We build filling machines to order for small perfume houses that still fill by hand or with a single hand-held gun. We need a benchtop three-axis machine that fills a tray of bottles by itself, about 60 a year, each for one customer.

1. Bottles: the usual one holds 50 ml, measures 63 x 26.4 mm and 86.5 mm high, and has an 8 mm neck bore. Other customers bring other bottles, so only cheap parts may change with the bottle.
2. Load: at least 32 bottles at a time, weighing up to 6 kg when full.
3. Rate: 500 bottles an hour while it runs, loading not counted.
4. Dose: 50 ml within 1 ml, corrected by the operator without tools. No drips between bottles.
5. Liquid: thin, alcohol-based perfume. A leak or spill must not reach the electrics. The room has extraction and is classed as outside any explosive zone.
6. Space: the case stands on a bench 1,000 mm deep; hoses may hang behind it. The whole machine stays within 900 mm of width and under a shelf 1,000 mm above the bench.
7. Mass: 30 kg at most without bottles, so that two people can carry it.
8. Supply: 230 V single phase, 200 W, with the case earthed.
9. Safety: one stop switch within the operator's reach cuts all motion and pumping, and nothing may then drop. Whatever comes down on a neck or a finger may press with no more than 50 N.
10. Cost: parts and labour under 1,200 euros a machine.
11. Our shop: sheet-metal work with a little machining, and two fitters. We work sheet up to 3 mm, and there is no money for moulds or dies.

## Design

## What 500 bottles an hour asks for

A pump that gives 10 ml/s fills 50 ml in 5 s. Lifting the needle by 45 mm, clear of the neck, and lowering it again at 15 mm/s takes 6 s, and the step to the next bottles about 0.8 s. That is 11.8 s a cycle. One nozzle fills 305 bottles an hour, which is too few; two fill 610.

Pockets 80 mm apart across and 33 mm fore and aft give 4 x 10 = 40 bottles on a 364 x 350 mm tray. With two nozzles one behind the other, the machine must travel 240 mm across and 264 mm fore and aft. I allow 301 and 300 mm.

Load cases:
- tray: 3.1 kg empty plus 6 kg of bottles
- beam with nozzles: about 3 kg, so 30 N

## Which part moves which way

| Choice | Taken | Alternative | Why it loses |
|---|---|---|---|
| Fore and aft | Tray rolls under a fixed portal | Portal rolls over a fixed tray | Saves up to 300 mm of depth, which the bench has. Hoses and motor leads would flex on this axis too, and a portal 470 mm wide needs driving on both sides |
| Lift | Two lead screws beside the tray | One central screw | It would stand in the tray's path |
| | | Belts | The beam drops when the stop cuts the current |
| Guides | Acetal V-wheels on slotted extrusion | Ground rails with ball carriages | They want flat machined seats, which folded sheet lacks, and cost more; a 4 mm needle in an 8 mm neck doesn't need them |

## Keeping a neck under its needle

The needle has 2 mm of room all round. Each bottle stands on the bed and passes through two pocketed sheets, with 0.3 mm of play on each side. The outer edges of the sheets are 23 mm apart, and the neck's top is 58.5 mm above the upper one. A neck pushed across or along the tray therefore moves 0.3 + 58.5 x 0.6/23 = 1.8 mm; a diagonal push can bring it to 2.6 mm, until the bottle settles flat again. Another customer's bottle needs two new laser-cut sheets, and the nozzles slide on their rod to its row pitch.

## Tray, beam and nozzles: force needed and force given

| Axis | Needs | Motor and drive give |
|---|---|---|
| Tray | 9.1 kg at 1 m/s² plus rolling drag: about 14 N | 0.95 N m on a 6.69 mm pitch radius: 142 N at stall, 60 N rated |
| Nozzles | 1 kg at 1 m/s² plus hose drag: a few newtons | 0.39 N m on 6.37 mm: 61 N at stall, 30 N rated |
| Beam | 30 N | 0.27 N m on a 2 mm lead at 0.37 efficiency: 310 N a screw |

The tray's motor is far stronger than its load asks. Its belt has a 3 mm pitch to bear the stall force, and is tensioned to 70 N, half that force. A knob draws the idler's yoke forward, with 5 mm left for bedding in.

Four wheels share the tray's 89 N, which acts along their axles. With 32 bottles in the rear eight rows, the rear two bear about 31 N each, which is little for two 625 bearings with a static rating of at least 380 N each. The 20 x 40 beam spans 470 mm; 10 N in its middle bends it by about 0.01 mm. Its top slot and its hollow take the two runs of the nozzle belt.

The beam only rests on its lead nuts. The screws can lift it but not push it down, so a needle on a finger bears the beam's weight and no more. The 2 mm lead holds the beam when the power goes.

## Dosing without drips

Each nozzle has its own 24 V diaphragm pump, timed by the controller and trimmed by a speed knob on the console. In each nozzle a sprung PTFE ball opens at about 0.25 bar; 0.3 m of alcohol standing in the hose gives only 0.02 bar. Body, tip and needle are 316 stainless.

## Sheet, bar and extrusion at sixty a year

| Pieces | Material | Process and what it asks |
|---|---|---|
| Housing, sides, stiffeners, chassis, pump bay, motor hood | 304, 1.2 mm | Laser, brake; all but the chassis and the hood welded; the housing is one sheet folded from both ends toward the deck |
| Bottom cover, pump hatch | 304, 0.8 mm | Laser, flat |
| Crossbar, pocketed sheets | 304, 1.5 mm | Laser; the crossbar is folded |
| Nozzle carriage | 304, 2 mm | Laser, one fold |
| Brackets, hose arm, front lift plates, doublers | 304, 3 mm | Laser; brackets and arm folded, with holes near a bend drilled afterwards |
| Nut plates, idler plate | S235, 3 mm | Laser, powder coat; nut plates folded |
| Tray carriage, bed | 5052, 3 mm | Laser; the bed's rim is folded up and welded at the corners |
| Rails, uprights, tie bar, beam | 6063 V-slot | Saw; counterbore rails and uprights, tap the tie bar's ends |
| Yoke, tensioner frame, belt clamp | 6061 | Mill |
| Spacers, sleeves, pillars | 6061 | Turn |
| Rod base, cross clamps | Acetal | Mill; bores reamed before slitting |
| Nozzle bodies and tips | 316 | Turn, mill flats |
| Needles | 316 | Saw from tube, braze into the tips |
| Nozzle rod, valve springs | 304 | Turn the rod, coil the springs |
| Controller board | FR4 | Etch, place parts |

The shell weighs about 10 kg before cut-outs. In 2 mm sheet it would gain 6.6 kg and take the machine past 30 kg. Channels stiffen the thin deck, and 3 mm doublers spread the belt's pull.

Bought: motors, pumps, screws, belts, wheels, switches, 24 V supply, console units, the strip for the deck's rim, the contactor in its box, the airflow switch, fittings and fasteners.

## Hoses, leads and spilt perfume

The 10 mm hoses climb behind the machine, run along an arm and hang in a free loop to the nozzles. I estimate their tightest bend at 57 mm, against the 30 mm I allow. The beam's three leads hang in a loop on the left. The tray carries no lead at all.

The pumps stand in a bay welded tight to the rear wall. Its floor falls 2 degrees outward, so a leak runs out at the back. The upper pump can drip on the lower one; the motors are enclosed and their plugs sealed, but a leak test has to show that they stay dry inside. Of the five drains in the bottom cover, two lie by the uprights, where the deck is open, and three along the middle, where the cover hangs lowest.

The bed's edges are folded up into a rim 10 mm high, as a flat bed would let a spilt bottle run off to the deck and the motors. At a steady 1 m/s², 50 ml stand about 7 mm high against the rim; how far they slosh is left to the spill test. On the deck a bonded EPDM strip, 8 mm wide and 10 mm high, runs along the edges and passes inside the uprights and lift motors. Within it 50 ml lie 0.14 mm deep; without it they could reach the lift motors, console, fan and mains inlet. A hood on the upper screws of the tray's motor covers the motor and its home switch. Screws through bed and deck go in with sealant on their threads and under their heads, and the feet of the two brackets on the deck are bedded in it.

## Building and servicing it

1. Weld the case, lower the uprights through the deck and hang the lift motors.
2. Fit rails, tray carriage, the deck's rim, tray drive with its hood, and bed. The rim goes on after the carriage, whose wheel bolts pass less than 2 mm over the deck.
3. Fit the screws, lower each lift carriage onto its nut, then screw the beam, with the nozzle carriage already on it, to both through holes in the rear plates.
4. Fit tie bar, crossbar and hose arm, then the pumps from behind, the console units from the front, and the supply and controller from below.
5. Fit tray, nozzles and hoses; teach the first bottle and match the doses by weighing.

Each pump comes out through the rear hatch. The bottom cover comes off by its screws alone, with the feet in place.

## Check against the brief

| Need | Verdict |
|---|---|
| Bottle change | Met: two flat sheets |
| 32 bottles, 6 kg | Count met: 40 pockets; 6 kg put about 31 N on the worst wheel, but the tray's sag over its belt has to be worked out |
| 500 an hour | 610 calculated without homing, whose time has to be added; pump flow to be tested |
| Dose, drips | To be tested |
| Leaks and spills | Pump bay drains outside; tray and deck have rims, and the tray's motor and home switch a hood, all still to pass the leak and spill tests; missed at the lift motors, which a spill straight on their corners can wet |
| Depth, width | Met without the guard: case 884 mm; about 750 mm over the lead loop; to be checked with it |
| Height | Fixed parts about 705 mm; hose loop estimated at 835 mm, to be tested; the guard has to pass over it and stay below 1,000 mm |
| 30 kg | Missed with the guard on, at an estimated 31 to 34 kg; 25 to 28 kg with it lifted off for carrying, a thin margin; both to be weighed |
| 230 V, 200 W, earth | Met: 3.7 A x 24 V = 89 W before supply losses; earth stud in the case |
| Stop | Met: latching switch on the right wall by the console, whose break contact feeds the motor drivers, pumps and relays; the screws, at 0.37 efficiency and so below 0.5, hold the beam |
| 50 N downward | About 30 N estimated; to be weighed |
| 1,200 euros | Not costed; wheels on extrusion, timed pumps and open-loop steppers serve it; parts and labour, guard, lids, contactor and airflow switch included, have to be priced before release |
| Sheet up to 3 mm, no moulds or dies | Met: the thickest sheet is 3 mm, and no piece needs a mould or die of its own |

Trade-offs, and what must change:
- The belts are open, and a stalled tray can push a hand with 142 N. A hand caught above the rising beam can be pressed with up to 620 N. A clear guard with a door switch in the stop circuit must keep hands away from belts, tray and beam. A box of 720 x 800 mm, 625 mm high to clear the hose loop, takes 2.5 m² of sheet, or 6 kg in 2 mm polycarbonate. Only 2 kg may be left for it, so it must lift off for carrying; its final size and price have to be worked out.
- Lost steps go unseen until the next homing, and the needles may then pour beside the necks. The controller must home tray and nozzles again before each column, and the time for that has to be counted in the rate.
- The lift motors lie behind the deck's rim, but a spill that falls straight on their corners can still wet them, as the tray's edge passes right above. Each needs a lid round its coupling; how that seals against a turning part has to be worked out. A bottle poured out over tray and deck must then leave motors, switch, console, fan and inlet dry.
- The tray belt passes only 0.9 mm under the bed, and the sag of a full tray takes some of that. How much has to be worked out, with the windows in the tray carriage counted; if the gap closes, the carriage must be stiffer or the bed's pillars longer.
- The nozzle wall is 1 mm thick at its M8 thread. A pressure of 1 bar stresses it by only 0.4 N/mm², but a tightening torque for the tip has to be set.
- Relays and pumps are not explosion-proof, so the room's extraction matters. With each machine go a contactor in a wall box and an airflow switch for the extraction duct, which feeds the contactor's coil only while air flows. An electrician wires both ahead of the machine's socket, so that the machine has no mains whenever the extraction is off.

The model that follows still lacks the guard, the lids at the lift motors, the contactor and the airflow switch. No machine should go to a customer until guard and lids are fitted and the leak and spill tests are passed, and none should be filled from until its contactor and airflow switch are wired.

design.py (build123d, millimetres) builds the pieces and their assembly, and ends with product, the parts list, where each made piece names the folder of its shop programs. Its other words: bodies: what moves as one, the first standing still; joins: how the copies of a body hold; joints: a tree, each at 0 in the pose drawn; after: joints that move first; holds_by: the pair that keeps a setting, or hand, or load; stops: copies that meet at the end of a range; couples: gears, screws, belts and cables; springs: their two ends; cables: drawn only; order: each copy with the way it comes from, and how far; show: about six seconds of the product at work; bends: pressed aside as the other moves; carries: the load of its use; yearly: how many are made in a year; spec: the ratings, loads, sizes and flows of such a product; drives: what moves each axis; tools: tool points with their payload; unit: two parts of one bought reducer or screw. Part 1 of 4:

FILE: design.py
"""Benchtop bottle filler: a tray on Y under a portal, a beam on Z, and two nozzles on X."""

import math

from build123d import *


# ---------------------------------------------------------------- sizes
# y = 0 is the front face of the uprights. Names that end in _H are heights above the deck.

CLEAR = {3: 3.4, 4: 4.5, 5: 5.5}  # clearance holes by thread
BORE = {4: 4.3, 5: 5.3}  # ISO 273 fine, in spacers and for the wheel bolts
CLINCH_HOLE = {3: 4.2, 4: 5.4, 5: 6.4, 6: 8.7}
LEAD_IN = 0.5  # chamfer at the mouth of a fitted bore
THIN, WALL, SHEET, BRACKET, PLATE = 0.8, 1.2, 1.5, 2, 3  # sheet thicknesses
CORNER = 2  # radius on the free corners of folded pieces
WASHER, WIDE_WASHER = {4: (9, 4.3, 0.8), 5: (10, 5.3, 1)}, (15, 5.3, 1.2)  # outside, bore and thickness

# Base
PORTAL_WIDTH, BASE_REAR, DECK_FRONT = 490, 360, -467
BASE_WIDTH = PORTAL_WIDTH + 2 * WALL  # the uprights lie against the side walls
BASE_HEIGHT, FOOT_HEIGHT, FOOT_D, LIP = 210, 15, 25, 25  # lower edge, feet and lips
SLOPE, SLOPE_DROP = 65, 122
BASE_FRONT = DECK_FRONT - SLOPE_DROP / math.tan(math.radians(SLOPE))
DECK = FOOT_HEIGHT + BASE_HEIGHT
SIDE_X = BASE_WIDTH / 2
LIP_X = SIDE_X - LIP / 2
FOOT_YS, COVER_SCREW_YS = (-470, 305), (-430, -200, 40, 270)
END_SCREWS = [(0, BASE_FRONT + LIP / 2), (0, BASE_REAR - LIP / 2)]
VENT, DRAINS = (40, 5), [(-214, 10), (214, 10), (0, -330), (0, -80), (0, 170)]  # under the deck's openings, and where the cover hangs lowest
STIFFENER_WIDTH, STIFFENER_DEPTH, STIFFENER_YS, DOUBLER = 28, 18, (-250, 100), 70
RIM_SIZE, RIM_INSET, RIM_BAY_X, RIM_BAY_YS = (8, 10), 2.5, 171.5, (-1.5, 84.5)  # the deck's rim leaves out a bay round each upright and its lift motor

# Console: across, and down the slope from the deck's edge
START_AT, START_D = (-218, -65), 19
SPEED_ATS, SPEED_CUTOUT = [(-115, -49.5), (-21, -49.5)], (76, 39)  # cut-out of the ZK-MG module
ROCKER_AT, ROCKER_CUTOUT = (-68, -106.5), (22, 28)
PANEL_AT, PANEL_CUTOUT, PANEL_STUDS = (133, -56), (124, 68), (136, 60)
KEY_X, KEY_PITCH = 52.5, 12

# Walls and inside
GLAND_D, STOP_D = 16, 22
SIDE_GLAND_AT, FAN_AT, STOP_AT = (130, -30), (-70, -62), (-452, -26)  # y and height; the stop stands at the console's top corner, in the operator's sight
REAR_GLAND_AT, INLET_AT, EARTH_AT = (-12, -28), (-170, -120), (-115, -120)  # x and height
FAN_SIZE, FAN_DEPTH, FAN_PITCH = 60, 25, 50
INLET_CUTOUT, INLET_PITCH = (27.5, 47.5), 40  # IEC 60320 C14 module with switch and fuse
CHASSIS_Y, CHASSIS_SCREWS = -83, (406, 102)
CHASSIS_WIDTH, CHASSIS_LENGTH, CHASSIS_DROP, CHASSIS_FLANGE = 384, 140, 20, 18
SUPPLY_X, SUPPLY_SIZE, SUPPLY_HOLES, SUPPLY_THREAD = 77, (215, 115, 30), (150, 50), 3.5  # a screw may enter the supply by 3
BOARD_X, BOARD_SIZE, BOARD_T, BOARD_HOLES, STANDOFF = -115, (140, 100), 1.6, (65, 90), 10
BOARD_H = -CHASSIS_DROP - STANDOFF
SOCKETS = {  # middle of each socket on the board
    "X motor": (-53, -44), "left motor": (-21, -44), "Y motor": (11, -44), "right motor": (43, -44),
    "X switch": (-58, 16), "Z switch": (-44, 16), "Y switch": (-30, 16), "fan": (-60, 30),
    "panel": (-50, 44), "start": (-36, 44), "rockers": (-20, 44), "speed 1": (16, 43), "speed 2": (44, 43),
    "pump 1": (16, -8), "pump 2": (40, -8), "supply": (62, -20), "stop": (62, 30),
}
PARTITION_SCREWS = [(100, 287), (200, 287)]
PARTITION_XS, PARTITION_Y, PARTITION_HEIGHT, PARTITION_FALL, SEAM_GAP = (30, 215), 272, 181, 2, 0.2  # the floor falls toward the rear, in degrees
BAY_TOP, BAY_SILL = -11, WALL - PARTITION_HEIGHT - (BASE_REAR - PARTITION_Y) * math.tan(math.radians(PARTITION_FALL))
HATCH_XS, HATCH_HS, HATCH_SCREWS, HATCH_SLOT = (10, 235), (-177, -5), (209, 130), 16
PUMP_GLAND_AT, DECK_GROMMET_D = (195, -96), 10
PUMP_X, PUMP_HS, PUMP_PORTS, PUMP_HOLES = 60, (-55, -137), 32, (60, 64)
PUMP_FOOT_X, PUMP_FOOT_T, PUMP_END, PUMP_SOCKET, PORT_REACH, TUBE_SOCKET = 55, 4, 98, 42, 72, 12
OUTLET_HS = [h + PUMP_PORTS / 2 for h in PUMP_HS]  # each above its inlet

# 20-series V-slot extrusion, and the 24 x 10.2 wheel that runs in it
CELL, SLOT_LIP, SLOT_DEPTH, SLOT_MOUTH, PORT_D = 20, 1.8, 6.1, 6.2, 4.2
WHEEL_D, WHEEL_WIDTH, WHEEL_TREAD, WHEEL_STACK, WHEEL_OFFSET = 24, 10.2, 6, 11, 20.35  # the eccentrics press the tyres into the slots
WHEEL_SPACER, ECCENTRIC_HOLE, ECCENTRIC_THROW = 8, 7.2, 0.6
WHEEL_REACH = WHEEL_STACK / 2 + WHEEL_SPACER  # from a wheel's middle to its plate
SLEEVE_D, SLEEVE, SPACER_CHAMFER = 10, 5, 0.3

# Motors and toothed belts
NEMA17 = dict(side=42.3, holes=31, thread=3, tapped=4.5, pilot=22, boss=2, shaft=5, reach=23, bell=9, notch=0)
NEMA23 = dict(side=56.4, holes=47.14, thread=5, tapped=10, pilot=38.1, boss=1.6, shaft=6.35, reach=21, bell=11, notch=4.3)
X_MOTOR_LENGTH, Y_MOTOR_LENGTH, Z_MOTOR_LENGTH, SHAFT_FLAT = 40, 76, 56, 0.5
GT2 = dict(pitch=2, back=0.63, tooth=0.75, teeth=20, pulley=12.2)  # the belt of X, and its pulleys
GT3 = dict(pitch=3, back=1.27, tooth=1.14, teeth=14, pulley=12.6)  # the belt of Y, which bears its larger motor at stall
BELT_WIDTH, BELT_SQUEEZE, PULLEY_SCREW, IDLER_SLEEVE = 6, 0.1, 7.25, 10
X_BELT_BACK, Y_BELT_BACK = (size["pulley"] / 2 + size["back"] for size in (GT2, GT3))  # from a pulley's axis

# Y: rails, carriage and tray
Y_RANGE = (-75, 225)
RAIL_X, RAIL_Y, RAIL_LENGTH, RAIL_SCREW_PITCH, RAIL_STOP = 124, -92, 550, 242, 256
CARRIAGE_LENGTH = 2 * RAIL_STOP - SLEEVE_D - (Y_RANGE[1] - Y_RANGE[0])
CARRIAGE_Y = RAIL_Y - sum(Y_RANGE) / 2
CARRIAGE_WIDTH, Y_WHEELBASE, BED_PILLARS, BED_PILLAR = 316, 170, (160, 150), 16  # the bed's screws stand between the columns of bottles
CARRIAGE_H = CELL / 2 + WHEEL_REACH
BED_H = CARRIAGE_H + PLATE + BED_PILLAR
TRAY_Y, TRAY_SIZE, TRAY_CORNERS, TRAY_PILLARS, TRAY_SPACER, TRAY_PILLAR = -154, (364, 350), (332, 320), (332, 176), 5, 20
BED_RIM, POCKETED_SIZE = 10, (354, 340)  # the rim's height over the bed, and the two sheets that lie inside it
FOOT_PLATE_H = BED_H + PLATE + TRAY_SPACER
POCKET_H = FOOT_PLATE_H + SHEET + TRAY_PILLAR
COLUMNS, ROWS, LOADED_ROWS, COLUMN_PITCH, ROW_PITCH = 4, 10, 8, 80, 33
BOTTLE_WIDTH, BOTTLE_DEPTH, BOTTLE_HEIGHT, FILL_LEVEL = 63, 26.4, 86.5, 55
POCKET_PLAY, POCKET_FLANK, POCKET_CORNER = 0.3, 110, 4  # each tray is cut round the largest of its customer's bottles
Y_BELT_X, Y_MOTOR_X, Y_MOTOR_Y, Y_IDLER_Y = -2, 12, 314, -459.5
Y_BELT_H = CARRIAGE_H + PLATE + Y_BELT_BACK
CLAMP_SIZE, CLAMP_HOLES, CLAMP_GROOVE, CLAMP_TEETH, TOOTH_GAP = (24, 36, 5), (15, 24), BELT_WIDTH + 2, 12, (2, 1.25)  # a gap's width and depth
MOTOR_BRACKET_WIDTH, MOTOR_BRACKET_FOOT, MOTOR_BRACKET_SCREW_X, MOTOR_BRACKET_PITCH = 60, 43, -25, 40
HOOD_YS, HOOD_LENGTH, HOOD_H, HOOD_LIP = (-72, 42), 80, 66, 7  # from the motor bracket's origin; at the rear stop the bed's rim reaches under the hood, and the tray's upper sheet ends 1 ahead of it
FRAME_WIDTH, FRAME_HEIGHT, FRAME_WALL, FRAME_END = 29, 20, 4, 5
FRAME_FRONT, FRAME_SHORT, FRAME_LONG, FRAME_SCREW_YS = -26.5, 15, 46.5, (25.5, 39.5)  # from the idler, with the belt taut
YOKE_FRONT, YOKE_REAR, YOKE_WEB, YOKE_LOCK, PIN_D = -16.5, 7, 5.5, -7.5, 5
TENSION_STUD, KNOB_HEIGHT = 25, 10  # the yoke can go 6 back to take the slack belt, and 5 further forward as it beds in
TENSIONER_X = Y_BELT_X - FRAME_WIDTH / 2 + FRAME_WALL
TENSIONER_Y, TENSIONER_FOOT, TENSIONER_SCREW_X, TENSIONER_PITCH = -421, (27, 40), 13, 22

# Z: portal and lift
Z_RANGE = (-6, 172)  # at its lowest the beam stays 2 over the bottles' necks
UPRIGHT_X, UPRIGHT_Y, UPRIGHT_H, NOTCH_PLAY = (PORTAL_WIDTH - CELL) / 2, CELL / 2, 450, (1.5, 0.5)
UPRIGHT_DROP, UPRIGHT_SCREW_HS = 195, (-20, -100, -180)  # inside the base
MOTOR_FLOAT = 0.8  # the lift motors are set under the nut plates' holes before their screws are tightened
SCREW_X, SCREW_Y, SCREW_D, SCREW_LEAD, SCREW_LENGTH, SCREW_H = 201.5, 54.5, 8, 2, 300, 22
COUPLING_H, COUPLING_D, COUPLING_LENGTH, COUPLING_SCREWS = 10, 19, 25, (5, 20)
SCREW_FLAT, SCREW_FLAT_LENGTH = 2.5, 12  # from the axis, just under the thread's root; inside the coupling
LIFT_H, LIFT_HEIGHT, Z_WHEELBASE = 164, 110, 76
LIFT_INNER, LIFT_OUTER, NUT_PLATE_INNER, NUT_PLATE_OUTER = 37.5, 39, 49, 40  # from the upright's middle
LIFT_Y = UPRIGHT_Y - WHEEL_REACH
NUT_TAB_H, NUT_TAB_WIDTH, NUT_BODY_D, NUT_FLANGE, NUT_CIRCLE = 100, 41, 10.2, 3.5, 16
NUT_PIN_D, NUT_PIN_LENGTH, NUT_PIN_THREAD, NUT_PIN_SLOT, NUT_FLOAT = 5, 60, 8, 5.5, 0.9  # the beam only rests on its nuts
DRIVER_HOLE = 11  # passes a beam screw and its driver
CROSSBAR_LENGTH, CROSSBAR_HEIGHT, CROSSBAR_H = 498, 43, 453
CROSSBAR_SCREW_H, CROSSBAR_SPARE_H, CROSSBAR_SLOT_XS = 419, 434, (182, 218)
TIE_BAR_H, TIE_BAR_LENGTH, TIE_BAR_THREAD, TIE_COUNTERBORE = CROSSBAR_H - SHEET - CELL / 2, PORTAL_WIDTH - 2 * CELL, 15, 9
ARM_X, ARM_SWING, ARM_REACH, ARM_TAIL, ARM_SCREW_XS = 5, 18, 264, 9, (-7, 3.5)
ARM_LEFT, ARM_RIGHT, ARM_FLANGE, ARM_HEAD_LEFT, ARM_HEAD, ARM_EYES = -13, 15, 16, -38, 32, (-23, -3.5)

# X: beam and nozzle carriage
BEAM_LEFT, BEAM_LENGTH, BEAM_H, BEAM_SCREWS = -283, 600, 160, (44, CELL)
BEAM_Y = LIFT_Y - PLATE - CELL / 2
X_BELT_H = BEAM_H + CELL / 2
X_MOTOR_X, X_IDLER_X, IDLER_SCREW_XS = -317.5, 332, (298, 309)
HEAD_X, HEAD_WIDTH, HEAD_REAR, HEAD_FRONT, HEAD_SKIRT, X_WHEELBASE = -117, 87, 36.5, 41.5, 30, 66
HEAD_H = X_BELT_H + WHEEL_REACH
X_STOP_X = -191
X_RANGE = (X_STOP_X - HEAD_X + HEAD_WIDTH / 2, UPRIGHT_X - LIFT_INNER - HEAD_X - HEAD_WIDTH / 2)
BELT_BAR, BELT_SLOT, BELT_WINDOW = 3, (2.5, 7), (12.5, 14)  # each end of the belt is looped round a bar of the carriage
BELT_BAR_XS = (-24.5, (HEAD_WIDTH - BELT_BAR) / 2)
BELT_TAIL, BELT_TIE_AT, BELT_FALL = 28, 9, 9  # from a bar's middle; the belt falls into the beam's slot by so many degrees
SKIRT_HOLE_D, SKIRT_HOLES = 2.5, (59, 18)  # apart, and below the carriage's underside
ROD_D, ROD_LENGTH, ROD_CHAMFER, ROD_RISE, ROD_OFFSET, BLOCK, SLIT = 10, 125, 0.5, 19.5, 13, 20, 2
ROD_BASE_FLANGE, ROD_BASE_SCREWS, ROD_BASE_WIDTH, ROD_BASE_EAR = (54, 28, 7), 38, 21, 32.5
CROSS_SCREW, COUNTERBORE = 18, (7.5, 4)
SCREW_POCKET, SCREW_POCKET_DEPTH = (8.6, 7.2, 2.5), COUNTERBORE[1]  # length, width and corner: takes an M4 head, or keeps an M4 nut from turning
ROD_H = HEAD_H + BRACKET + ROD_RISE
NOZZLE_X = -(COLUMNS - 1) / 2 * COLUMN_PITCH
NOZZLE_YS = [TRAY_Y + (row - (ROWS - 1) / 2) * ROW_PITCH for row in (LOADED_ROWS - 2, LOADED_ROWS - 1)]
ROD_X = NOZZLE_X + ROD_OFFSET
NOZZLE_H, NOZZLE_D, NOZZLE_LENGTH, NOZZLE_BORE = 151, 10, 72, 3
INLET_D, INLET_PITCH_G, INLET_LENGTH, INLET_RELIEF, THREAD_CHAMFER = 9.73, 0.907, 8, (8.4, 2), 0.7  # G1/8
TIP_THREAD, TIP_SPIGOT, TIP_LENGTH = 8, 10, 8  # M8 x 1
SEAL_D, SEAL_BORE, SEAL_LENGTH, SEAL_LEAD_IN = 6.5, 8.1, 2, 0.3  # squeezes the O-ring by a fifth
SPANNER, BODY_FLATS, TIP_COLLAR = 8, (25, 33), 1  # flats on body and tip
CHAMBER_D, CHAMBER_DEPTH, BALL_D, VALVE_LIFT = 7, 20, 4.5, 1.5
INLET_BORE, INLET_BORE_DEPTH, DRILL_POINT = 5.5, 40, 1 / math.tan(math.radians(59))
SEAT = CHAMBER_DEPTH + (CHAMBER_D - NOZZLE_BORE) / 2 * DRILL_POINT
BALL_AT = SEAT - math.sqrt(BALL_D**2 - NOZZLE_BORE**2) / 2
SPRING_D, SPRING_WIRE, SPRING_COILS, SPRING_FREE = 4.5, 0.3, 6, 11.6  # opens at about 0.25 bar
SPRING_POCKET_D, SPRING_AT = 4.7, TIP_SPIGOT - 2
SPRING_FITTED = BALL_AT - math.sqrt(BALL_D**2 - (SPRING_D - 2 * SPRING_WIRE) ** 2) / 2 - SPRING_AT
NEEDLE_D, NEEDLE_WALL, NEEDLE_LENGTH, NEEDLE_SOCKET, SOCKET_D, TIP_CONE = 4, 0.5, 42, 7, 4.1, (6, 3)
HOSE_D, HOSE_BORE, FITTING_LENGTH, FITTING_THREAD, UNION_D = 10, 6.5, 19, 7, 17

# Home switches: the common 40 x 16 lever-switch board
SWITCH_HOLES, SWITCH_SPACER, SWITCH_T = [(-2.5, 4.5), (16.5, 4.5)], 3, 1.6
SWITCH_REACH = 9.2  # from a board's middle to its striker at the hard stop: the lever has then gone 2.8, and trips at about 1.4
Z_SWITCH_REACH = 10  # the lift's stops slide in their slots, and are set just past the click
FLAG_H, FLAG_NECK, FLAG_LENGTH, FLAG_WIDTH, FLAG_REACH = 407, 20, 42, 11, 17
Z_SWITCH_AT, X_SWITCH_AT = (-263, FLAG_H - Z_RANGE[1] - Z_SWITCH_REACH), (X_STOP_X - SWITCH_REACH, 202)
Y_SWITCH_AT = (TRAY_Y + TRAY_SIZE[1] / 2 + Y_RANGE[1] + SWITCH_REACH, 32.5)  # the lever's tip meets the bed's rim above its fold
SWITCH_LEAD, SWITCH_LEAD_AT = 3, (1.2, 4.7)  # the lead, and where it leaves its plug: beside the board's middle, and over its back
DECK_GROMMET_AT = (Y_MOTOR_X + SWITCH_SPACER + SWITCH_LEAD_AT[1], Y_SWITCH_AT[0] + SWITCH_LEAD_AT[0])
PLUG_GRIP = 0.03  # a plug is so much wider than its socket
LEAD_TIE_AT, MOTOR_TIE_AT = (-304, 144.5), (-268, 113.5)


# ---------------------------------------------------------------- sketches and features that many pieces share
def grid(dx, dy, x=0, y=0, nx=2, ny=2):
    """Points of a rectangular pattern about (x, y)."""
    return [(x + (i - (nx - 1) / 2) * dx, y + (j - (ny - 1) / 2) * dy) for i in range(nx) for j in range(ny)]


def outline(*corners):
    """A closed outline through corners (x, y) or (x, y, radius)."""
    with BuildSketch() as sketch:
        Polygon(*[c[:2] for c in corners], align=None)
        for x, y, radius in (c for c in corners if len(c) == 3):
            fillet(sketch.vertices().sort_by_distance((x, y, 0))[0], radius)
    return sketch.sketch


def inside_of(corners, t):
    """The line that runs t to the left of the line through corners."""
    points = [Vector(c) for c in corners]
    lefts = [Vector(0, 0, 1).cross((b - a).normalized()) for a, b in zip(points, points[1:])]
    return [tuple(p + (a + b) * (t / (1 + a.dot(b))))[:2] for p, a, b in zip(points, lefts[:1] + lefts, lefts + lefts[-1:])]


def folded(t, *corners, radius=None):
    """Section of a bent sheet that lies to the left of the line through corners."""
    radius, other = radius or t, inside_of(corners, t)
    turns = [(Vector(b) - Vector(a)).cross(Vector(c) - Vector(b)).Z > 0 for a, b, c in zip(corners, corners[1:], corners[2:])]
    near = [corners[0], *[(*c, radius + t * left) for c, left in zip(corners[1:], turns)], corners[-1]]
    far = [other[0], *[(*c, radius + t * (not left)) for c, left in zip(other[1:], turns)], other[-1]]
    return outline(*near, *far[::-1])


def holes(plane, d, points, depth):
    with Locations(plane), Locations(*points):
        Hole(d / 2, depth)


def led_in_bore(plane, d, point, depth):
    with Locations(plane), Locations(point):
        CounterSinkHole(d / 2, d / 2 + LEAD_IN, depth, 90)


def round_corners(folded_part, t):
    """Rounds the four free corners of a strip that has just been folded."""
    fillet(folded_part.edges().filter_by(lambda edge: abs(edge.length - t) < 0.001), CORNER)


def turned(*corners):
    """Revolves an outline of (radius, z) about z."""
    revolve(Plane.XZ * outline(*corners), Axis.Z)


def disc(d, z0, z1, mode=Mode.ADD):
    with Locations((0, 0, (z0 + z1) / 2)):
        Cylinder(d / 2, abs(z1 - z0), mode=mode)


def block(xs, ys, zs, mode=Mode.ADD):
    with Locations((sum(xs) / 2, sum(ys) / 2, sum(zs) / 2)):
        Box(abs(xs[1] - xs[0]), abs(ys[1] - ys[0]), abs(zs[1] - zs[0]), mode=mode)


def hexagon(flats, z0, z1, mode=Mode.ADD):
    with BuildSketch() as sketch:
        RegularPolygon(flats / 2, 6, major_radius=False)
    extrude(Plane.XY.offset(z0) * sketch.sketch, z1 - z0, mode=mode)


def both(size):
    return -size / 2, size / 2


def v_slot(cells):
    """Section of the 20-series V-slot extrusion, one or two cells high."""
    lip, core = CELL / 2 - SLOT_LIP, CELL / 2 - SLOT_DEPTH
    half = [(CELL / 2, SLOT_MOUTH / 2 + 1.5), (CELL / 2 - 1.5, SLOT_MOUTH / 2), (lip, SLOT_MOUTH / 2), (lip, 5.5), (6.6, 5.5), (core, 2.8)]
    slot = outline(*half, *[(x, -y) for x, y in half[::-1]])
    middles = grid(0, CELL, nx=1, ny=cells)
    with BuildSketch() as section:
        RectangleRounded(CELL, cells * CELL, 1.5)
        with Locations(*middles):
            Circle(PORT_D / 2, mode=Mode.SUBTRACT)
        with Locations(*[Location(m, a) for m in middles for a in (0, 180)], Location(middles[-1], 90), Location(middles[0], -90)):
            add(slot, mode=Mode.SUBTRACT)
        if cells == 2:
            side = [(2.8, -SLOT_DEPTH), (6.2, -2.7), (lip, -2.7), (lip, 2.7), (6.2, 2.7), (2.8, SLOT_DEPTH)]
            add(outline(*side, *[(-x, -y) for x, y in side]), mode=Mode.SUBTRACT)
    return section.sketch


# ---------------------------------------------------------------- base
CONSOLE = Plane((0, DECK_FRONT, 0), x_dir=(1, 0, 0), z_dir=(0, -math.sin(math.radians(SLOPE)), math.cos(math.radians(SLOPE))))
REAR_WALL = Plane.XZ.offset(-BASE_REAR)
PROFILE = [(BASE_REAR - LIP, -BASE_HEIGHT), (BASE_REAR, -BASE_HEIGHT), (BASE_REAR, 0), (DECK_FRONT, 0),
           (BASE_FRONT, -SLOPE_DROP), (BASE_FRONT, -BASE_HEIGHT), (BASE_FRONT + LIP, -BASE_HEIGHT)]
UPRIGHTS = grid(2 * UPRIGHT_X, 0, y=UPRIGHT_Y, ny=1)
SCREWS = grid(2 * SCREW_X, 0, y=SCREW_Y, ny=1)
Z_MOTOR_HOLES = [p for x, y in SCREWS for p in grid(NEMA23["holes"], NEMA23["holes"], x, y)]
RAIL_HOLES = grid(2 * RAIL_X, RAIL_SCREW_PITCH, y=RAIL_Y, ny=3)
MOTOR_BRACKET_AT, TENSIONER_AT = (Y_MOTOR_X + MOTOR_BRACKET_SCREW_X, Y_MOTOR_Y), (TENSIONER_X + TENSIONER_SCREW_X, TENSIONER_Y)
BRACKET_HOLES = grid(0, MOTOR_BRACKET_PITCH, *MOTOR_BRACKET_AT, nx=1) + grid(0, TENSIONER_PITCH, *TENSIONER_AT, nx=1)
HANGER_HOLES = grid(*CHASSIS_SCREWS, y=CHASSIS_Y) + PARTITION_SCREWS
INLET_HOLES = grid(INLET_PITCH, 0, *INLET_AT, ny=1)
HATCH_MIDDLE = (sum(HATCH_XS) / 2, sum(HATCH_HS) / 2)
HATCH_HOLES = grid(*HATCH_SCREWS, *HATCH_MIDDLE)
FEET = [(s * LIP_X, y) for s in (-1, 1) for y in FOOT_YS]
COVER_HOLES = [(s * LIP_X, y) for s in (-1, 1) for y in COVER_SCREW_YS] + END_SCREWS
FAN_HOLES = grid(FAN_PITCH, FAN_PITCH, *FAN_AT)


def make_housing():
    """Rear wall, deck, console and front in one sheet; the origin lies on the deck."""
    with BuildPart() as housing:
        extrude(Plane.YZ * folded(WALL, *PROFILE), SIDE_X, both=True)
        with BuildSketch():  # notches for the uprights
            with GridLocations(PORTAL_WIDTH, 0, 2, 1), Locations((0, UPRIGHT_Y)):
                Rectangle(2 * (CELL + NOTCH_PLAY[0]), CELL + 2 * NOTCH_PLAY[1])
        extrude(amount=-WALL, mode=Mode.SUBTRACT)
        holes(Plane.XY, NEMA23["thread"] + 2 * MOTOR_FLOAT, Z_MOTOR_HOLES, WALL)
        holes(Plane.XY, NEMA23["pilot"] + 2 * MOTOR_FLOAT, SCREWS, WALL)
        holes(Plane.XY, CLINCH_HOLE[4], RAIL_HOLES, WALL)
        holes(Plane.XY, CLEAR[4], HANGER_HOLES + BRACKET_HOLES, WALL)
        holes(Plane.XY, DECK_GROMMET_D, [DECK_GROMMET_AT], WALL)
        holes(Plane.XY.offset(-BASE_HEIGHT), CLINCH_HOLE[4], END_SCREWS, WALL)
        with BuildSketch(CONSOLE):
            with Locations(*SPEED_ATS):
                Rectangle(*SPEED_CUTOUT)
            with Locations(ROCKER_AT):
                Rectangle(*ROCKER_CUTOUT)
            with Locations(PANEL_AT):
                Rectangle(*PANEL_CUTOUT)
                with GridLocations(*PANEL_STUDS, 2, 2):
                    Circle(CLEAR[3] / 2)
            with Locations(START_AT):
                Circle(START_D / 2 + 0.15)
        extrude(amount=-WALL, mode=Mode.SUBTRACT)
        with BuildSketch(REAR_WALL):  # rear wall
            with Locations(INLET_AT):
                Rectangle(*INLET_CUTOUT)
            with Locations(*INLET_HOLES):
                Circle(CLEAR[3] / 2)
            with Locations(REAR_GLAND_AT):
                Circle(GLAND_D / 2 + 0.15)
            with Locations((sum(PARTITION_XS) / 2, (BAY_TOP + BAY_SILL) / 2)):  # mouth of the pump bay, flush with its sides and floor
                RectangleRounded(PARTITION_XS[1] - PARTITION_XS[0] - 2 * WALL, BAY_TOP - BAY_SILL, 1)
            with Locations(*HATCH_HOLES):
                Circle(CLINCH_HOLE[4] / 2)
            with Locations(EARTH_AT):
                Circle(2)
        extrude(amount=WALL, mode=Mode.SUBTRACT)
    return housing.part


def side_blank():
    """The left side before its openings, outer face at x = 0."""
    inner = inside_of(PROFILE, WALL)
    front, rear, bottom = BASE_FRONT + LIP + 0.5, BASE_REAR - LIP - 0.5, -BASE_HEIGHT
    with BuildPart() as side:
        extrude(Plane.YZ * outline(*[(*c, WALL) for c in inner[1:-1]]), WALL)
        block((0, WALL), (front, rear), (bottom, bottom + 10), Mode.SUBTRACT)
        extrude(Plane.XZ.offset(-rear) * folded(WALL, (0, bottom + 10), (0, bottom), (LIP, bottom)), rear - front)
        with BuildSketch(Plane.YZ):
            with Locations((front - 1, bottom), (rear + 1, bottom)):
                SlotCenterToCenter(9, 2, rotation=90)  # bend reliefs
        extrude(amount=WALL, mode=Mode.SUBTRACT)
        lip = Plane.XY.offset(bottom)
        holes(lip, CLINCH_HOLE[6], [(LIP / 2, y) for y in FOOT_YS], WALL)
        holes(lip, CLINCH_HOLE[4], [(LIP / 2, y) for y in COVER_SCREW_YS], WALL)
        holes(Plane.YZ, CLEAR[5], [(UPRIGHT_Y, h) for h in UPRIGHT_SCREW_HS], WALL)
    return side.part


def make_left_side():
    with BuildPart() as side:
        add(side_blank())
        with BuildSketch(Plane.YZ):  # fan grille and gland
            for k in range(-3, 4):
                with Locations((FAN_AT[0], FAN_AT[1] + 7.5 * k)):
                    SlotOverall((54, 52, 44, 28)[abs(k)], 5)
            with Locations(*FAN_HOLES):
                Circle(CLEAR[4] / 2)
            with Locations(SIDE_GLAND_AT):
                Circle(GLAND_D / 2 + 0.15)
        extrude(amount=WALL, mode=Mode.SUBTRACT)
    return side.part


def make_right_side():
    with BuildPart() as side:
        add(mirror(side_blank(), Plane.YZ, mode=Mode.PRIVATE))
        with BuildSketch(Plane.YZ):  # air outlet and stop button
            with Locations((CHASSIS_Y, FAN_AT[1])), GridLocations(11, 0, 11, 1):
                SlotOverall(50, 5, rotation=90)
            with Locations(STOP_AT):
                Circle(STOP_D / 2 + 0.15)
        extrude(amount=-WALL, mode=Mode.SUBTRACT)
    return side.part


def make_stiffener():
    """A channel across the underside of the deck."""
    a, b = both(STIFFENER_WIDTH)
    with BuildPart() as stiffener:
        extrude(Plane.YZ * folded(WALL, (b, -STIFFENER_DEPTH), (b, 0), (a, 0), (a, -STIFFENER_DEPTH)), SIDE_X - 2 * WALL, both=True)
    return stiffener.part


def make_doubler():
    """Spreads the pull of the tray's belt under the deck; turned one way it suits the motor's bracket, the other way the tensioner's."""
    with BuildPart() as doubler:
        with BuildSketch():
            RectangleRounded(DOUBLER, DOUBLER, 8)
        extrude(amount=PLATE)
        holes(Plane.XY, CLINCH_HOLE[4], grid(0, MOTOR_BRACKET_PITCH, nx=1) + grid(TENSIONER_PITCH, 0, ny=1), PLATE)
    return doubler.part


def make_bottom_cover():
    """Notched round the feet, so that it comes off by its screws alone; its drains let out what is spilt through the deck."""
    with BuildPart() as cover:
        with BuildSketch():
            with Locations((0, (BASE_FRONT + BASE_REAR) / 2)):
                RectangleRounded(BASE_WIDTH - 6, BASE_REAR - BASE_FRONT - 6, 5)
            with Locations(*DRAINS):
                SlotOverall(*VENT, rotation=90, mode=Mode.SUBTRACT)
            with Locations(*[(math.copysign(SIDE_X, x), y) for x, y in FEET]):
                SlotCenterToCenter(LIP, FOOT_D + 2, mode=Mode.SUBTRACT)
        extrude(amount=THIN)
        holes(Plane.XY, CLEAR[5], COVER_HOLES, THIN)  # wide, for the scatter of the welded case
    return cover.part


def make_deck_rim():
    """A strip bonded along the deck's edges; it passes inside the uprights and lift motors, and keeps a spill from them."""
    width, high = RIM_SIZE
    with BuildPart() as rim:
        for inset, mode in ((RIM_INSET, Mode.ADD), (RIM_INSET + width, Mode.SUBTRACT)):
            with BuildSketch():
                with Locations((0, (DECK_FRONT + BASE_REAR) / 2)):
                    Rectangle(BASE_WIDTH - 2 * inset, BASE_REAR - DECK_FRONT - 2 * inset)
                with Locations((-SIDE_X, sum(RIM_BAY_YS) / 2), (SIDE_X, sum(RIM_BAY_YS) / 2)):
                    Rectangle(2 * (SIDE_X - RIM_BAY_X + inset), RIM_BAY_YS[1] - RIM_BAY_YS[0] + 2 * inset, mode=Mode.SUBTRACT)
            extrude(amount=high, mode=mode)
    return rim.part


def make_chassis():
    """A shallow hat under the deck that carries supply and controller."""
    a, b, top, low = CHASSIS_WIDTH / 2, CHASSIS_WIDTH / 2 + CHASSIS_FLANGE, -WALL, -CHASSIS_DROP
    with BuildPart() as chassis:
        extrude(Plane.XZ * folded(WALL, (b, top), (a, top), (a, low), (-a, low), (-a, top), (-b, top)), CHASSIS_LENGTH / 2, both=True)
        holes(Plane.XY.offset(top), CLINCH_HOLE[4], grid(*CHASSIS_SCREWS), WALL)
        holes(Plane.XY.offset(low), CLEAR[4], grid(*SUPPLY_HOLES, SUPPLY_X), WALL)
        holes(Plane.XY.offset(low), CLINCH_HOLE[3], grid(*BOARD_HOLES, BOARD_X, nx=3), WALL)
    return chassis.part


PUMP_STUDS = [p for h in PUMP_HS for p in grid(*PUMP_HOLES, PUMP_X + PUMP_FOOT_X, h)]


def make_partition():
    """The pump bay: a box that opens only through the rear wall. Its four corners and its rim are welded tight, so a leak runs out at the back."""
    (left, right), bend = PARTITION_XS, 2 * WALL
    front, rear, top, low = PARTITION_Y, BASE_REAR - WALL, -WALL, -PARTITION_HEIGHT
    wide, fall = front + bend + WALL, math.tan(math.radians(PARTITION_FALL))  # past the bends, the flanges widen until their inner edges meet
    with BuildPart() as partition:
        floor = [(y, low - (y - front) * fall) for y in (wide, rear)]
        extrude(Plane.YZ.offset(left + bend) * folded(WALL, (rear - WALL, top), (front, top), (front, low), floor[1]), right - left - 2 * bend)
        extrude(Plane.XY.offset(low + bend) * folded(WALL, (left, rear), (left, front), (right, front), (right, rear)), top - low - 2 * bend)
        for section in (((wide, top), (rear - WALL, top)), floor[::-1]):
            line = section[::-1]
            extrude(Plane.YZ.offset(left + WALL + SEAM_GAP) * outline(*line, *inside_of(line, WALL)[::-1]), right - left - 2 * (WALL + SEAM_GAP), dir=(1, 0, 0))
        side = outline(*[(y, h + WALL + SEAM_GAP) for y, h in floor], (rear, top - WALL - SEAM_GAP), (wide, top - WALL - SEAM_GAP))
        for x in (left, right - WALL):
            extrude(Plane.YZ.offset(x) * side, WALL, dir=(1, 0, 0))
        holes(Plane.XY.offset(top), CLINCH_HOLE[4], PARTITION_SCREWS, WALL)
        holes(Plane.XZ.offset(-front), 4, PUMP_STUDS, WALL)
        holes(Plane.XZ.offset(-front), GLAND_D + 0.3, [PUMP_GLAND_AT], WALL)
    return partition.part


def make_pump_hatch():
    """Slotted for air, and open below for leaks; it lifts off over the hoses. The origin lies in its middle."""
    width, height = HATCH_XS[1] - HATCH_XS[0], HATCH_HS[1] - HATCH_HS[0]
    x, top = PUMP_X - HATCH_MIDDLE[0], OUTLET_HS[0] - HATCH_MIDDLE[1]
    with BuildPart() as hatch:
        with BuildSketch():
            RectangleRounded(width, height, 4)
            with Locations((x, top - height / 2)):
                SlotCenterToCenter(height, HATCH_SLOT, rotation=90, mode=Mode.SUBTRACT)
            with Locations((22, 0)), GridLocations(14, 96, 9, 2):
                SlotOverall(*VENT, rotation=90, mode=Mode.SUBTRACT)
        extrude(amount=THIN)
        holes(Plane.XY, CLEAR[5], grid(*HATCH_SCREWS), THIN)  # wide, for the scatter of the welded case
    return hatch.part


def make_controller_board():
    with BuildPart() as board:
        with BuildSketch():
            Rectangle(*BOARD_SIZE)
        extrude(amount=BOARD_T)
        holes(Plane.XY, 3.2, grid(*BOARD_HOLES, nx=3), BOARD_T)
    return board.part


# ---------------------------------------------------------------- Y axis
def make_rail():
    with BuildPart() as rail:
        extrude(Plane.XZ * v_slot(1), RAIL_LENGTH / 2, both=True)
        with Locations(*grid(0, RAIL_SCREW_PITCH, nx=1, ny=3)), Locations((0, 0, CELL / 2)):
            CounterBoreHole(CLEAR[4] / 2, COUNTERBORE[0] / 2, SLOT_DEPTH)
    return rail.part


Y_WHEELS = grid(2 * (RAIL_X + WHEEL_OFFSET), Y_WHEELBASE)  # the left pair, then the pair on eccentrics


def make_tray_carriage():
    with BuildPart() as carriage:
        with BuildSketch():
            RectangleRounded(CARRIAGE_WIDTH, CARRIAGE_LENGTH, 8)
            with GridLocations(140, 0, 2, 1):
                RectangleRounded(90, 100, 12, mode=Mode.SUBTRACT)
        extrude(amount=PLATE)
        holes(Plane.XY, BORE[5], Y_WHEELS[:2], PLATE)
        holes(Plane.XY, ECCENTRIC_HOLE, [(x, y + ECCENTRIC_THROW) for x, y in Y_WHEELS[2:]], PLATE)
        holes(Plane.XY, CLINCH_HOLE[5], grid(*BED_PILLARS, y=TRAY_Y - CARRIAGE_Y), PLATE)
        holes(Plane.XY, CLINCH_HOLE[3], grid(*CLAMP_HOLES, Y_BELT_X), PLATE)
    return carriage.part


def make_belt_clamp():
    """Presses both ends of the tray's belt onto the carriage; six GT3 teeth of each lie in its gaps."""
    lands, (gap, deep) = GT3["back"] - BELT_SQUEEZE, TOOTH_GAP
    with BuildPart(mode=Mode.PRIVATE) as tooth:
        with BuildSketch():
            SlotOverall(CLAMP_GROOVE, gap)
            split(bisect_by=Plane.XZ)
        revolve(axis=Axis.X)
        with BuildSketch():
            SlotOverall(CLAMP_GROOVE, gap)
        extrude(amount=-gap)
    with BuildPart() as clamp:
        Box(*CLAMP_SIZE, align=(Align.CENTER, Align.CENTER, Align.MIN))
        block(both(CLAMP_GROOVE), both(CLAMP_SIZE[1]), (0, lands), Mode.SUBTRACT)
        with Locations((0, 0, lands + deep - gap / 2)), GridLocations(0, GT3["pitch"], 1, CLAMP_TEETH):
            add(tooth.part, mode=Mode.SUBTRACT)
        holes(Plane.XY, CLEAR[3], grid(*CLAMP_HOLES), CLAMP_SIZE[2])
    return clamp.part


def make_bed():
    """The bottles stand on it; its rim is folded up and welded at the corners, to hold a spilt bottle."""
    pans = []
    for inset in (0, PLATE):  # outside and inside
        with BuildPart() as pan:
            block(both(TRAY_SIZE[0] - 2 * inset), both(TRAY_SIZE[1] - 2 * inset), (inset, PLATE + BED_RIM))
            fillet(pan.faces().sort_by(Axis.Z)[0].edges(), 2 * PLATE - inset)
        pans.append(pan.part)
    with BuildPart() as bed:
        add(pans[0])
        add(pans[1], mode=Mode.SUBTRACT)
        holes(Plane.XY, CLEAR[5], grid(*BED_PILLARS), PLATE)
        holes(Plane.XY, CLINCH_HOLE[4], grid(*TRAY_CORNERS), PLATE)
    return bed.part


def make_foot_plate():
    """Lies on the corner spacers and holds each bottle by its foot, so that none can slip out from under its upper pocket and lean."""
    depth = BOTTLE_DEPTH + 2 * POCKET_PLAY
    with BuildSketch() as pocket:
        Rectangle(BOTTLE_WIDTH + 2 * POCKET_PLAY, 2 * depth)
        for y in both(2 * POCKET_FLANK - depth):
            with Locations((0, y)):
                Circle(POCKET_FLANK, mode=Mode.INTERSECT)
        fillet(pocket.vertices(), POCKET_CORNER)
    with BuildPart() as plate:
        with BuildSketch():
            RectangleRounded(*POCKETED_SIZE, 2)
            with GridLocations(COLUMN_PITCH, ROW_PITCH, COLUMNS, ROWS):
                add(pocket.sketch, mode=Mode.SUBTRACT)
        extrude(amount=SHEET)
        holes(Plane.XY, CLEAR[4], grid(*TRAY_CORNERS) + grid(*TRAY_PILLARS), SHEET)
    return plate.part


def make_pocket_plate():
    with BuildPart() as plate:
        with BuildSketch():
            RectangleRounded(*POCKETED_SIZE, 2)
            with GridLocations(COLUMN_PITCH, ROW_PITCH, COLUMNS, ROWS):
                Rectangle(BOTTLE_WIDTH + 2 * POCKET_PLAY, BOTTLE_DEPTH + 2 * POCKET_PLAY, mode=Mode.SUBTRACT)
        extrude(amount=SHEET)
        holes(Plane.XY, CLEAR[4], grid(*TRAY_PILLARS), SHEET)
        holes(Plane.XY, CLEAR[5], grid(*TRAY_CORNERS), SHEET)  # for the key of the corner screws
    return plate.part


Y_MOTOR_HOLES = grid(NEMA23["holes"], NEMA23["holes"], y=Y_BELT_H)
Y_SWITCH_HOLES = [(Y_SWITCH_AT[0] - Y_MOTOR_Y - v, Y_SWITCH_AT[1] + u) for u, v in SWITCH_HOLES]


def make_motor_bracket():
    """The origin lies on the deck, under the middle of the motor's face."""
    a, b = both(MOTOR_BRACKET_WIDTH)
    y, h = Y_SWITCH_AT[0] - Y_MOTOR_Y, Y_SWITCH_AT[1]
    with BuildPart() as bracket:
        extrude(Plane.XZ * folded(PLATE, (-MOTOR_BRACKET_FOOT, 0), (0, 0), (0, Y_BELT_H + b)), b, both=True)
        round_corners(bracket, PLATE)
        extrude(Plane.YZ * outline((a, h - 9), (a, h + 23), (y - 8, h + 23, 2), (y - 8, h - 9, 2)), -PLATE)  # ear for the home switch
        holes(Plane.YZ, NEMA23["pilot"] + 0.3, [(0, Y_BELT_H)], PLATE)
        holes(Plane.YZ, CLEAR[5], Y_MOTOR_HOLES, PLATE)
        holes(Plane.YZ, 3, Y_SWITCH_HOLES, PLATE)  # M3
        holes(Plane.XY, CLEAR[4], grid(0, MOTOR_BRACKET_PITCH, MOTOR_BRACKET_SCREW_X, nx=1), PLATE)
    return bracket.part


def make_motor_hood():
    """A roof over the tray's motor and home switch, held by the motor's upper screws; it shares the motor bracket's origin."""
    front, rear = HOOD_YS
    with BuildPart() as hood:
        section = folded(WALL, (-PLATE, Y_BELT_H + 17.5), (-PLATE, HOOD_H), (HOOD_LENGTH, HOOD_H), (HOOD_LENGTH, HOOD_H - HOOD_LIP))
        extrude(Plane.XZ.offset(-rear) * section, rear - front)
        round_corners(hood, WALL)
        block((-2 * PLATE, WALL - PLATE), (front - 1, -MOTOR_BRACKET_WIDTH / 2), (0, HOOD_H + 2 * WALL), Mode.SUBTRACT)  # room for the bed's rim
        holes(Plane.YZ.offset(-PLATE), CLEAR[5], Y_MOTOR_HOLES[1::2], WALL)
    return hood.part


TENSIONER_SCREWS = grid(0, TENSIONER_PITCH, TENSIONER_SCREW_X, nx=1)


def make_tensioner_bracket():
    with BuildPart() as bracket:
        extrude(Plane.XZ * folded(PLATE, (0, BED_H - 1.5), (0, 0), (TENSIONER_FOOT[0], 0)), TENSIONER_FOOT[1] / 2, both=True)
        round_corners(bracket, PLATE)
        holes(Plane.YZ, CLINCH_HOLE[4], [(Y_IDLER_Y + y - TENSIONER_Y, Y_BELT_H) for y in FRAME_SCREW_YS], PLATE)
        holes(Plane.XY, CLEAR[4], TENSIONER_SCREWS, PLATE)
    return bracket.part


def frame_plan():
    a, b, end = FRAME_WIDTH / 2, FRAME_WIDTH / 2 - FRAME_WALL, FRAME_FRONT + FRAME_END
    return outline((-a, FRAME_FRONT, 1), (a, FRAME_FRONT, 1), (a, FRAME_SHORT, 1), (b, FRAME_SHORT, 1),
                   (b, end, 3.5), (-b, end, 3.5), (-b, FRAME_LONG, 1), (-a, FRAME_LONG, 1))


def make_tensioner_frame():
    """The origin lies in the middle of the idler."""
    with BuildPart() as frame:
        extrude(frame_plan(), FRAME_HEIGHT / 2, both=True)
        holes(Plane.XZ.offset(-FRAME_FRONT), CLEAR[5], [(0, 0)], FRAME_END)
        holes(Plane.YZ.offset(-FRAME_WIDTH / 2), CLEAR[4], [(y, 0) for y in FRAME_SCREW_YS], FRAME_WALL)
        holes(Plane.YZ.offset(FRAME_WIDTH / 2), 3, [(YOKE_LOCK, 0)], FRAME_WALL)  # M3
    return frame.part


YOKE_WIDTH = FRAME_WIDTH - 2 * FRAME_WALL - 0.2


def yoke_plan():
    a, b, web = YOKE_WIDTH / 2, IDLER_SLEEVE / 2 + 0.1, YOKE_FRONT + YOKE_WEB
    return outline((-a, YOKE_FRONT, 3.5), (a, YOKE_FRONT, 3.5), (a, YOKE_REAR, 1), (b, YOKE_REAR, 1),
                   (b, web, 3.5), (-b, web, 3.5), (-b, YOKE_REAR, 1), (-a, YOKE_REAR, 1))


def make_yoke():
    with BuildPart() as yoke:
        extrude(yoke_plan(), FRAME_HEIGHT / 2, both=True)
        holes(Plane.XZ.offset(-YOKE_FRONT), 5, [(0, 0)], YOKE_WEB)  # M5
        led_in_bore(Plane.YZ.offset(-YOKE_WIDTH / 2).reverse(), PIN_D, (0, 0), YOKE_WIDTH)  # H7: the idler's pin slides in, and the frame's walls keep it there
    return yoke.part


def make_spacer(d, bore, length):
    with BuildPart() as spacer:
        disc(d, 0, length)
        chamfer(spacer.edges().filter_by(GeomType.CIRCLE), SPACER_CHAMFER)
        Hole(bore / 2)
    return spacer.part


def make_wheel_spacer():
    return make_spacer(8, BORE[5], WHEEL_SPACER)


def make_sleeve():
    return make_spacer(SLEEVE_D, BORE[5], SLEEVE)


def make_bed_pillar():
    return make_spacer(SLEEVE_D, BORE[5], BED_PILLAR)


def make_tray_spacer():
    return make_spacer(8, BORE[4], TRAY_SPACER)


def make_tray_pillar():
    return make_spacer(8, 4, TRAY_PILLAR)  # M4


# ---------------------------------------------------------------- portal and Z axis
def make_upright():
    """Passes through the deck, which lies at z = 0; +x is its outer face."""
    with BuildPart() as upright:
        extrude(Plane.XY.offset(-UPRIGHT_DROP) * v_slot(1), UPRIGHT_DROP + UPRIGHT_H)
        with Locations(Plane.YZ.offset(CELL / 2)), Locations((0, TIE_BAR_H)):
            CounterBoreHole(CLEAR[5] / 2, TIE_COUNTERBORE / 2, SLOT_DEPTH)
    return upright.part


def make_tie_bar():
    """Joins the uprights behind the crossbar, and carries the hose arm."""
    with BuildPart() as bar:
        extrude(Plane.YZ * v_slot(1), TIE_BAR_LENGTH / 2, both=True)
        for x in both(TIE_BAR_LENGTH):
            holes(Plane.YZ.offset(x), 5, [(0, 0)], TIE_BAR_THREAD)  # M5
    return bar.part


def make_crossbar():
    """The origin lies on top, over the uprights' front faces; the flag at its left end trips the Z switch."""
    left, low = CORNER - CROSSBAR_LENGTH / 2, FLAG_H - CROSSBAR_H
    tip, edge = left + FLAG_NECK - FLAG_LENGTH, FLAG_WIDTH - FLAG_REACH
    with BuildPart() as crossbar:
        extrude(Plane.YZ * folded(SHEET, (CELL, 0), (-SHEET, 0), (-SHEET, -CROSSBAR_HEIGHT)), CROSSBAR_LENGTH / 2, both=True)
        round_corners(crossbar, SHEET)
        extrude(Plane.YZ.offset(left) * folded(SHEET, (-FLAG_REACH, low), (0, low), (0, CORNER - CROSSBAR_HEIGHT)), FLAG_NECK)
        extrude(Plane.XY.offset(low) * outline((tip, -FLAG_REACH, CORNER), (left, -FLAG_REACH), (left, edge), (tip, edge, CORNER)), SHEET)
        holes(Plane.XZ, CLEAR[5], [(x, h - CROSSBAR_H) for x, _ in UPRIGHTS for h in (CROSSBAR_SCREW_H, CROSSBAR_SPARE_H)], SHEET)
        with BuildSketch():
            with Locations(*[(s * x, UPRIGHT_Y) for s in (-1, 1) for x in CROSSBAR_SLOT_XS]):
                SlotOverall(30, CLEAR[4])
        extrude(amount=-SHEET, mode=Mode.SUBTRACT)
        holes(Plane.XY, CLEAR[5], [(ARM_X + x, UPRIGHT_Y) for x in ARM_SCREW_XS], SHEET)
    return crossbar.part


ARM_HOLES = [(x * math.cos(math.radians(ARM_SWING)), -x * math.sin(math.radians(ARM_SWING))) for x in ARM_SCREW_XS]


def make_hose_arm():
    """An angle that runs along y from its two screws; the hoses come up through its head."""
    near, far = ARM_REACH - ARM_HEAD / 2, ARM_REACH + ARM_HEAD / 2
    with BuildPart() as arm:
        extrude(Plane.XZ.offset(-far) * folded(PLATE, (ARM_LEFT, 0), (ARM_RIGHT, 0), (ARM_RIGHT, ARM_FLANGE)), far + ARM_TAIL)
        round_corners(arm, PLATE)
        extrude(outline((0, near), (0, far), (ARM_HEAD_LEFT, far, CORNER), (ARM_HEAD_LEFT, near, CORNER)), PLATE)
        holes(Plane.XY, HOSE_D + 3, [(x, ARM_REACH) for x in ARM_EYES], PLATE)
        holes(Plane.XY, CLEAR[5], ARM_HOLES, PLATE)
    return arm.part


Z_WHEELS = [(s * WHEEL_OFFSET, z) for s in (1, -1) for z in both(Z_WHEELBASE)]  # on the left upright: inner pair, then the pair on eccentrics


def lift_holes(hand):
    """Wheel bolts and beam screws of a front plate; hand is -1 on the left."""
    holes(Plane.XZ, BORE[5], [(-hand * x, z) for x, z in Z_WHEELS[:2]], PLATE)
    holes(Plane.XZ, 6.4, [(-hand * x, z) for x, z in Z_WHEELS[2:]], PLATE)  # room for the eccentrics' throw
    holes(Plane.XZ, CLEAR[5], grid(*BEAM_SCREWS, y=BEAM_H - LIFT_H), PLATE)


def make_right_lift_plate():
    low, high = both(LIFT_HEIGHT)
    with BuildPart() as plate:
        extrude(Plane.XZ * outline((-LIFT_INNER, low, 4), (LIFT_OUTER, low, 4), (LIFT_OUTER, high, 4), (-LIFT_INNER, high, 4)), PLATE)
        lift_holes(1)
    return plate.part


LIFT_EARS = [(x + UPRIGHT_X, h - LIFT_H) for x, h in ((X_MOTOR_X, X_BELT_H), Z_SWITCH_AT, X_SWITCH_AT)]
LIFT_SWITCH_HOLES = [(x + du, z + dv) for u, v in SWITCH_HOLES for (x, z), (du, dv) in zip(LIFT_EARS[1:], ((u, v), (v, -u)))]

def make_left_lift_plate():
    """With ears for the X motor and for both home switches."""
    low, high = both(LIFT_HEIGHT)
    (mx, mz), (zx, zz), (_, xz) = LIFT_EARS
    outer, stop = BEAM_LEFT + UPRIGHT_X + 2, X_STOP_X + UPRIGHT_X
    with BuildPart() as plate:
        extrude(Plane.XZ * outline(
            (outer, low, 4), (LIFT_INNER, low, 4), (LIFT_INNER, xz - 24, 2), (stop, xz - 24, 2), (stop, xz + 8, 2), (LIFT_INNER, xz + 8, 2),
            (LIFT_INNER, high, 4), (zx + 22, high, 2), (zx + 22, zz + 8, 2), (zx - 8, zz + 8, 2), (zx - 8, high, 2), (outer, high, 4),
            (outer, mz + 28, 3), (mx - 21, mz + 28, 4), (mx - 21, mz - 30, 4), (outer, mz - 30, 3)), PLATE)
        lift_holes(-1)
        holes(Plane.XZ, NEMA17["pilot"] + 0.3, [(mx, mz)], PLATE)
        holes(Plane.XZ, CLEAR[3], grid(NEMA17["holes"], NEMA17["holes"], mx, mz), PLATE)
        holes(Plane.XZ, 3, LIFT_SWITCH_HOLES, PLATE)  # M3
        holes(Plane.XZ, CLEAR[3], [(LEAD_TIE_AT[0] + UPRIGHT_X, LEAD_TIE_AT[1] - LIFT_H)], PLATE)  # for the tie of the leads
    return plate.part


NUT_AT = (UPRIGHT_X - SCREW_X, SCREW_Y - UPRIGHT_Y - WHEEL_REACH)


def make_left_nut_plate():
    """Stands behind the upright. Its tab lies loose on the lead nut, so that the beam comes down by its weight alone; the slot takes the nut's pin."""
    (low, high), tab, (x, y) = both(LIFT_HEIGHT), NUT_TAB_H - LIFT_H, NUT_AT
    with BuildPart() as plate:
        extrude(Plane.XZ * outline((-NUT_PLATE_OUTER, low, 4), (NUT_PLATE_INNER, low), (NUT_PLATE_INNER, high, 4), (-NUT_PLATE_OUTER, high, 4)), -PLATE)
        extrude(Plane.YZ.offset(NUT_PLATE_INNER) * folded(PLATE, (0, low), (0, tab), (y + 14, tab)), -NUT_TAB_WIDTH)
        holes(Plane.XZ, BORE[5], Z_WHEELS[:2], PLATE)
        holes(Plane.XZ, ECCENTRIC_HOLE, [(u, z + ECCENTRIC_THROW) for u, z in Z_WHEELS[2:]], PLATE)
        holes(Plane.XZ, DRIVER_HOLE, grid(*BEAM_SCREWS, y=BEAM_H - LIFT_H), PLATE)
        holes(Plane.XZ, CLEAR[3], [(MOTOR_TIE_AT[0] + UPRIGHT_X, MOTOR_TIE_AT[1] - LIFT_H)], PLATE)  # for the tie of the X motor's lead
        with BuildSketch(Plane.XY.offset(tab)), Locations(NUT_AT):
            Circle(NUT_BODY_D / 2 + NUT_FLOAT)
            with Locations((0, -NUT_CIRCLE / 4 - NUT_FLOAT / 2)):
                SlotCenterToCenter(NUT_CIRCLE / 2 + NUT_FLOAT, NUT_PIN_SLOT, rotation=90)
        extrude(amount=PLATE, mode=Mode.SUBTRACT)
    return plate.part


def make_right_nut_plate():
    with BuildPart() as plate:
        add(mirror(make_left_nut_plate(), Plane.YZ, mode=Mode.PRIVATE))
    return plate.part


# ---------------------------------------------------------------- X axis and nozzles
def make_beam():
    with BuildPart() as beam:
        extrude(Plane.YZ * v_slot(2), BEAM_LENGTH)
    return beam.part


def make_idler_plate():
    """Slides in the beam's lower front slot to tension the belt; the origin lies on the idler's axis."""
    tip, low = IDLER_SCREW_XS[0] - X_IDLER_X - 8.5, -CELL - 8
    with BuildPart() as plate:
        extrude(Plane.XZ * outline((tip, low, 5), (11, low, 5), (11, 11, 8), (-12, 11, 8), (tip + 13, low + 18, 4), (tip, low + 18, 6)), PLATE)
        holes(Plane.XZ, CLEAR[5], [(0, 0)] + [(x - X_IDLER_X, -CELL) for x in IDLER_SCREW_XS], PLATE)
    return plate.part


X_WHEELS = [(x, s * WHEEL_OFFSET) for s in (-1, 1) for x in both(X_WHEELBASE)]  # front pair, then the pair on eccentrics


def make_nozzle_carriage():
    """The origin lies on the underside, over the middle of the beam."""
    with BuildPart() as carriage:
        extrude(Plane.YZ * folded(BRACKET, (HEAD_REAR, BRACKET), (-HEAD_FRONT, BRACKET), (-HEAD_FRONT, BRACKET - HEAD_SKIRT)), HEAD_WIDTH / 2, both=True)
        round_corners(carriage, BRACKET)
        holes(Plane.XY, BORE[5], X_WHEELS[:2], BRACKET)
        holes(Plane.XY, ECCENTRIC_HOLE, [(x + ECCENTRIC_THROW, y) for x, y in X_WHEELS[2:]], BRACKET)
        holes(Plane.XY, CLINCH_HOLE[4], grid(ROD_BASE_SCREWS, 0, ROD_X - HEAD_X, ny=1), BRACKET)
        holes(Plane.XZ.offset(HEAD_FRONT), SKIRT_HOLE_D, grid(SKIRT_HOLES[0], 0, y=-SKIRT_HOLES[1], ny=1), BRACKET)
        with BuildSketch():  # a slot behind each bar; at the left the belt comes up through a window, clear of the home switch
            for x, side in zip(BELT_BAR_XS, (1, -1)):
                with Locations((x + side * (BELT_BAR + BELT_SLOT[0]) / 2, 0)):
                    RectangleRounded(*BELT_SLOT, 0.4)
            with Locations((BELT_BAR_XS[0] - (BELT_BAR + BELT_WINDOW[0]) / 2, 0)):
                RectangleRounded(*BELT_WINDOW, 1)
        extrude(amount=BRACKET, mode=Mode.SUBTRACT)
    return carriage.part


def make_rod_base():
    with BuildPart() as base:
        with BuildSketch():
            SlotOverall(*ROD_BASE_FLANGE[:2])
        extrude(amount=ROD_BASE_FLANGE[2])
        with BuildSketch(Plane.YZ):
            Rectangle(BLOCK, ROD_BASE_EAR, align=(Align.CENTER, Align.MIN))
            with Locations((0, ROD_BASE_EAR)):
                Circle(BLOCK / 2)
        extrude(amount=ROD_BASE_WIDTH / 2, both=True)
        holes(Plane.XY, CLEAR[4], grid(ROD_BASE_SCREWS, 0, ny=1), ROD_BASE_FLANGE[2])
        led_in_bore(Plane.XZ.offset(BLOCK / 2), ROD_D, (0, ROD_RISE), BLOCK)
        with Locations(Plane.YZ.offset(ROD_BASE_WIDTH / 2)), Locations((0, ROD_BASE_EAR)):
            CounterBoreHole(CLEAR[4] / 2, COUNTERBORE[0] / 2, COUNTERBORE[1], ROD_BASE_WIDTH)
        block(both(SLIT), both(BLOCK), (ROD_RISE, ROD_BASE_EAR + BLOCK), Mode.SUBTRACT)
    return base.part
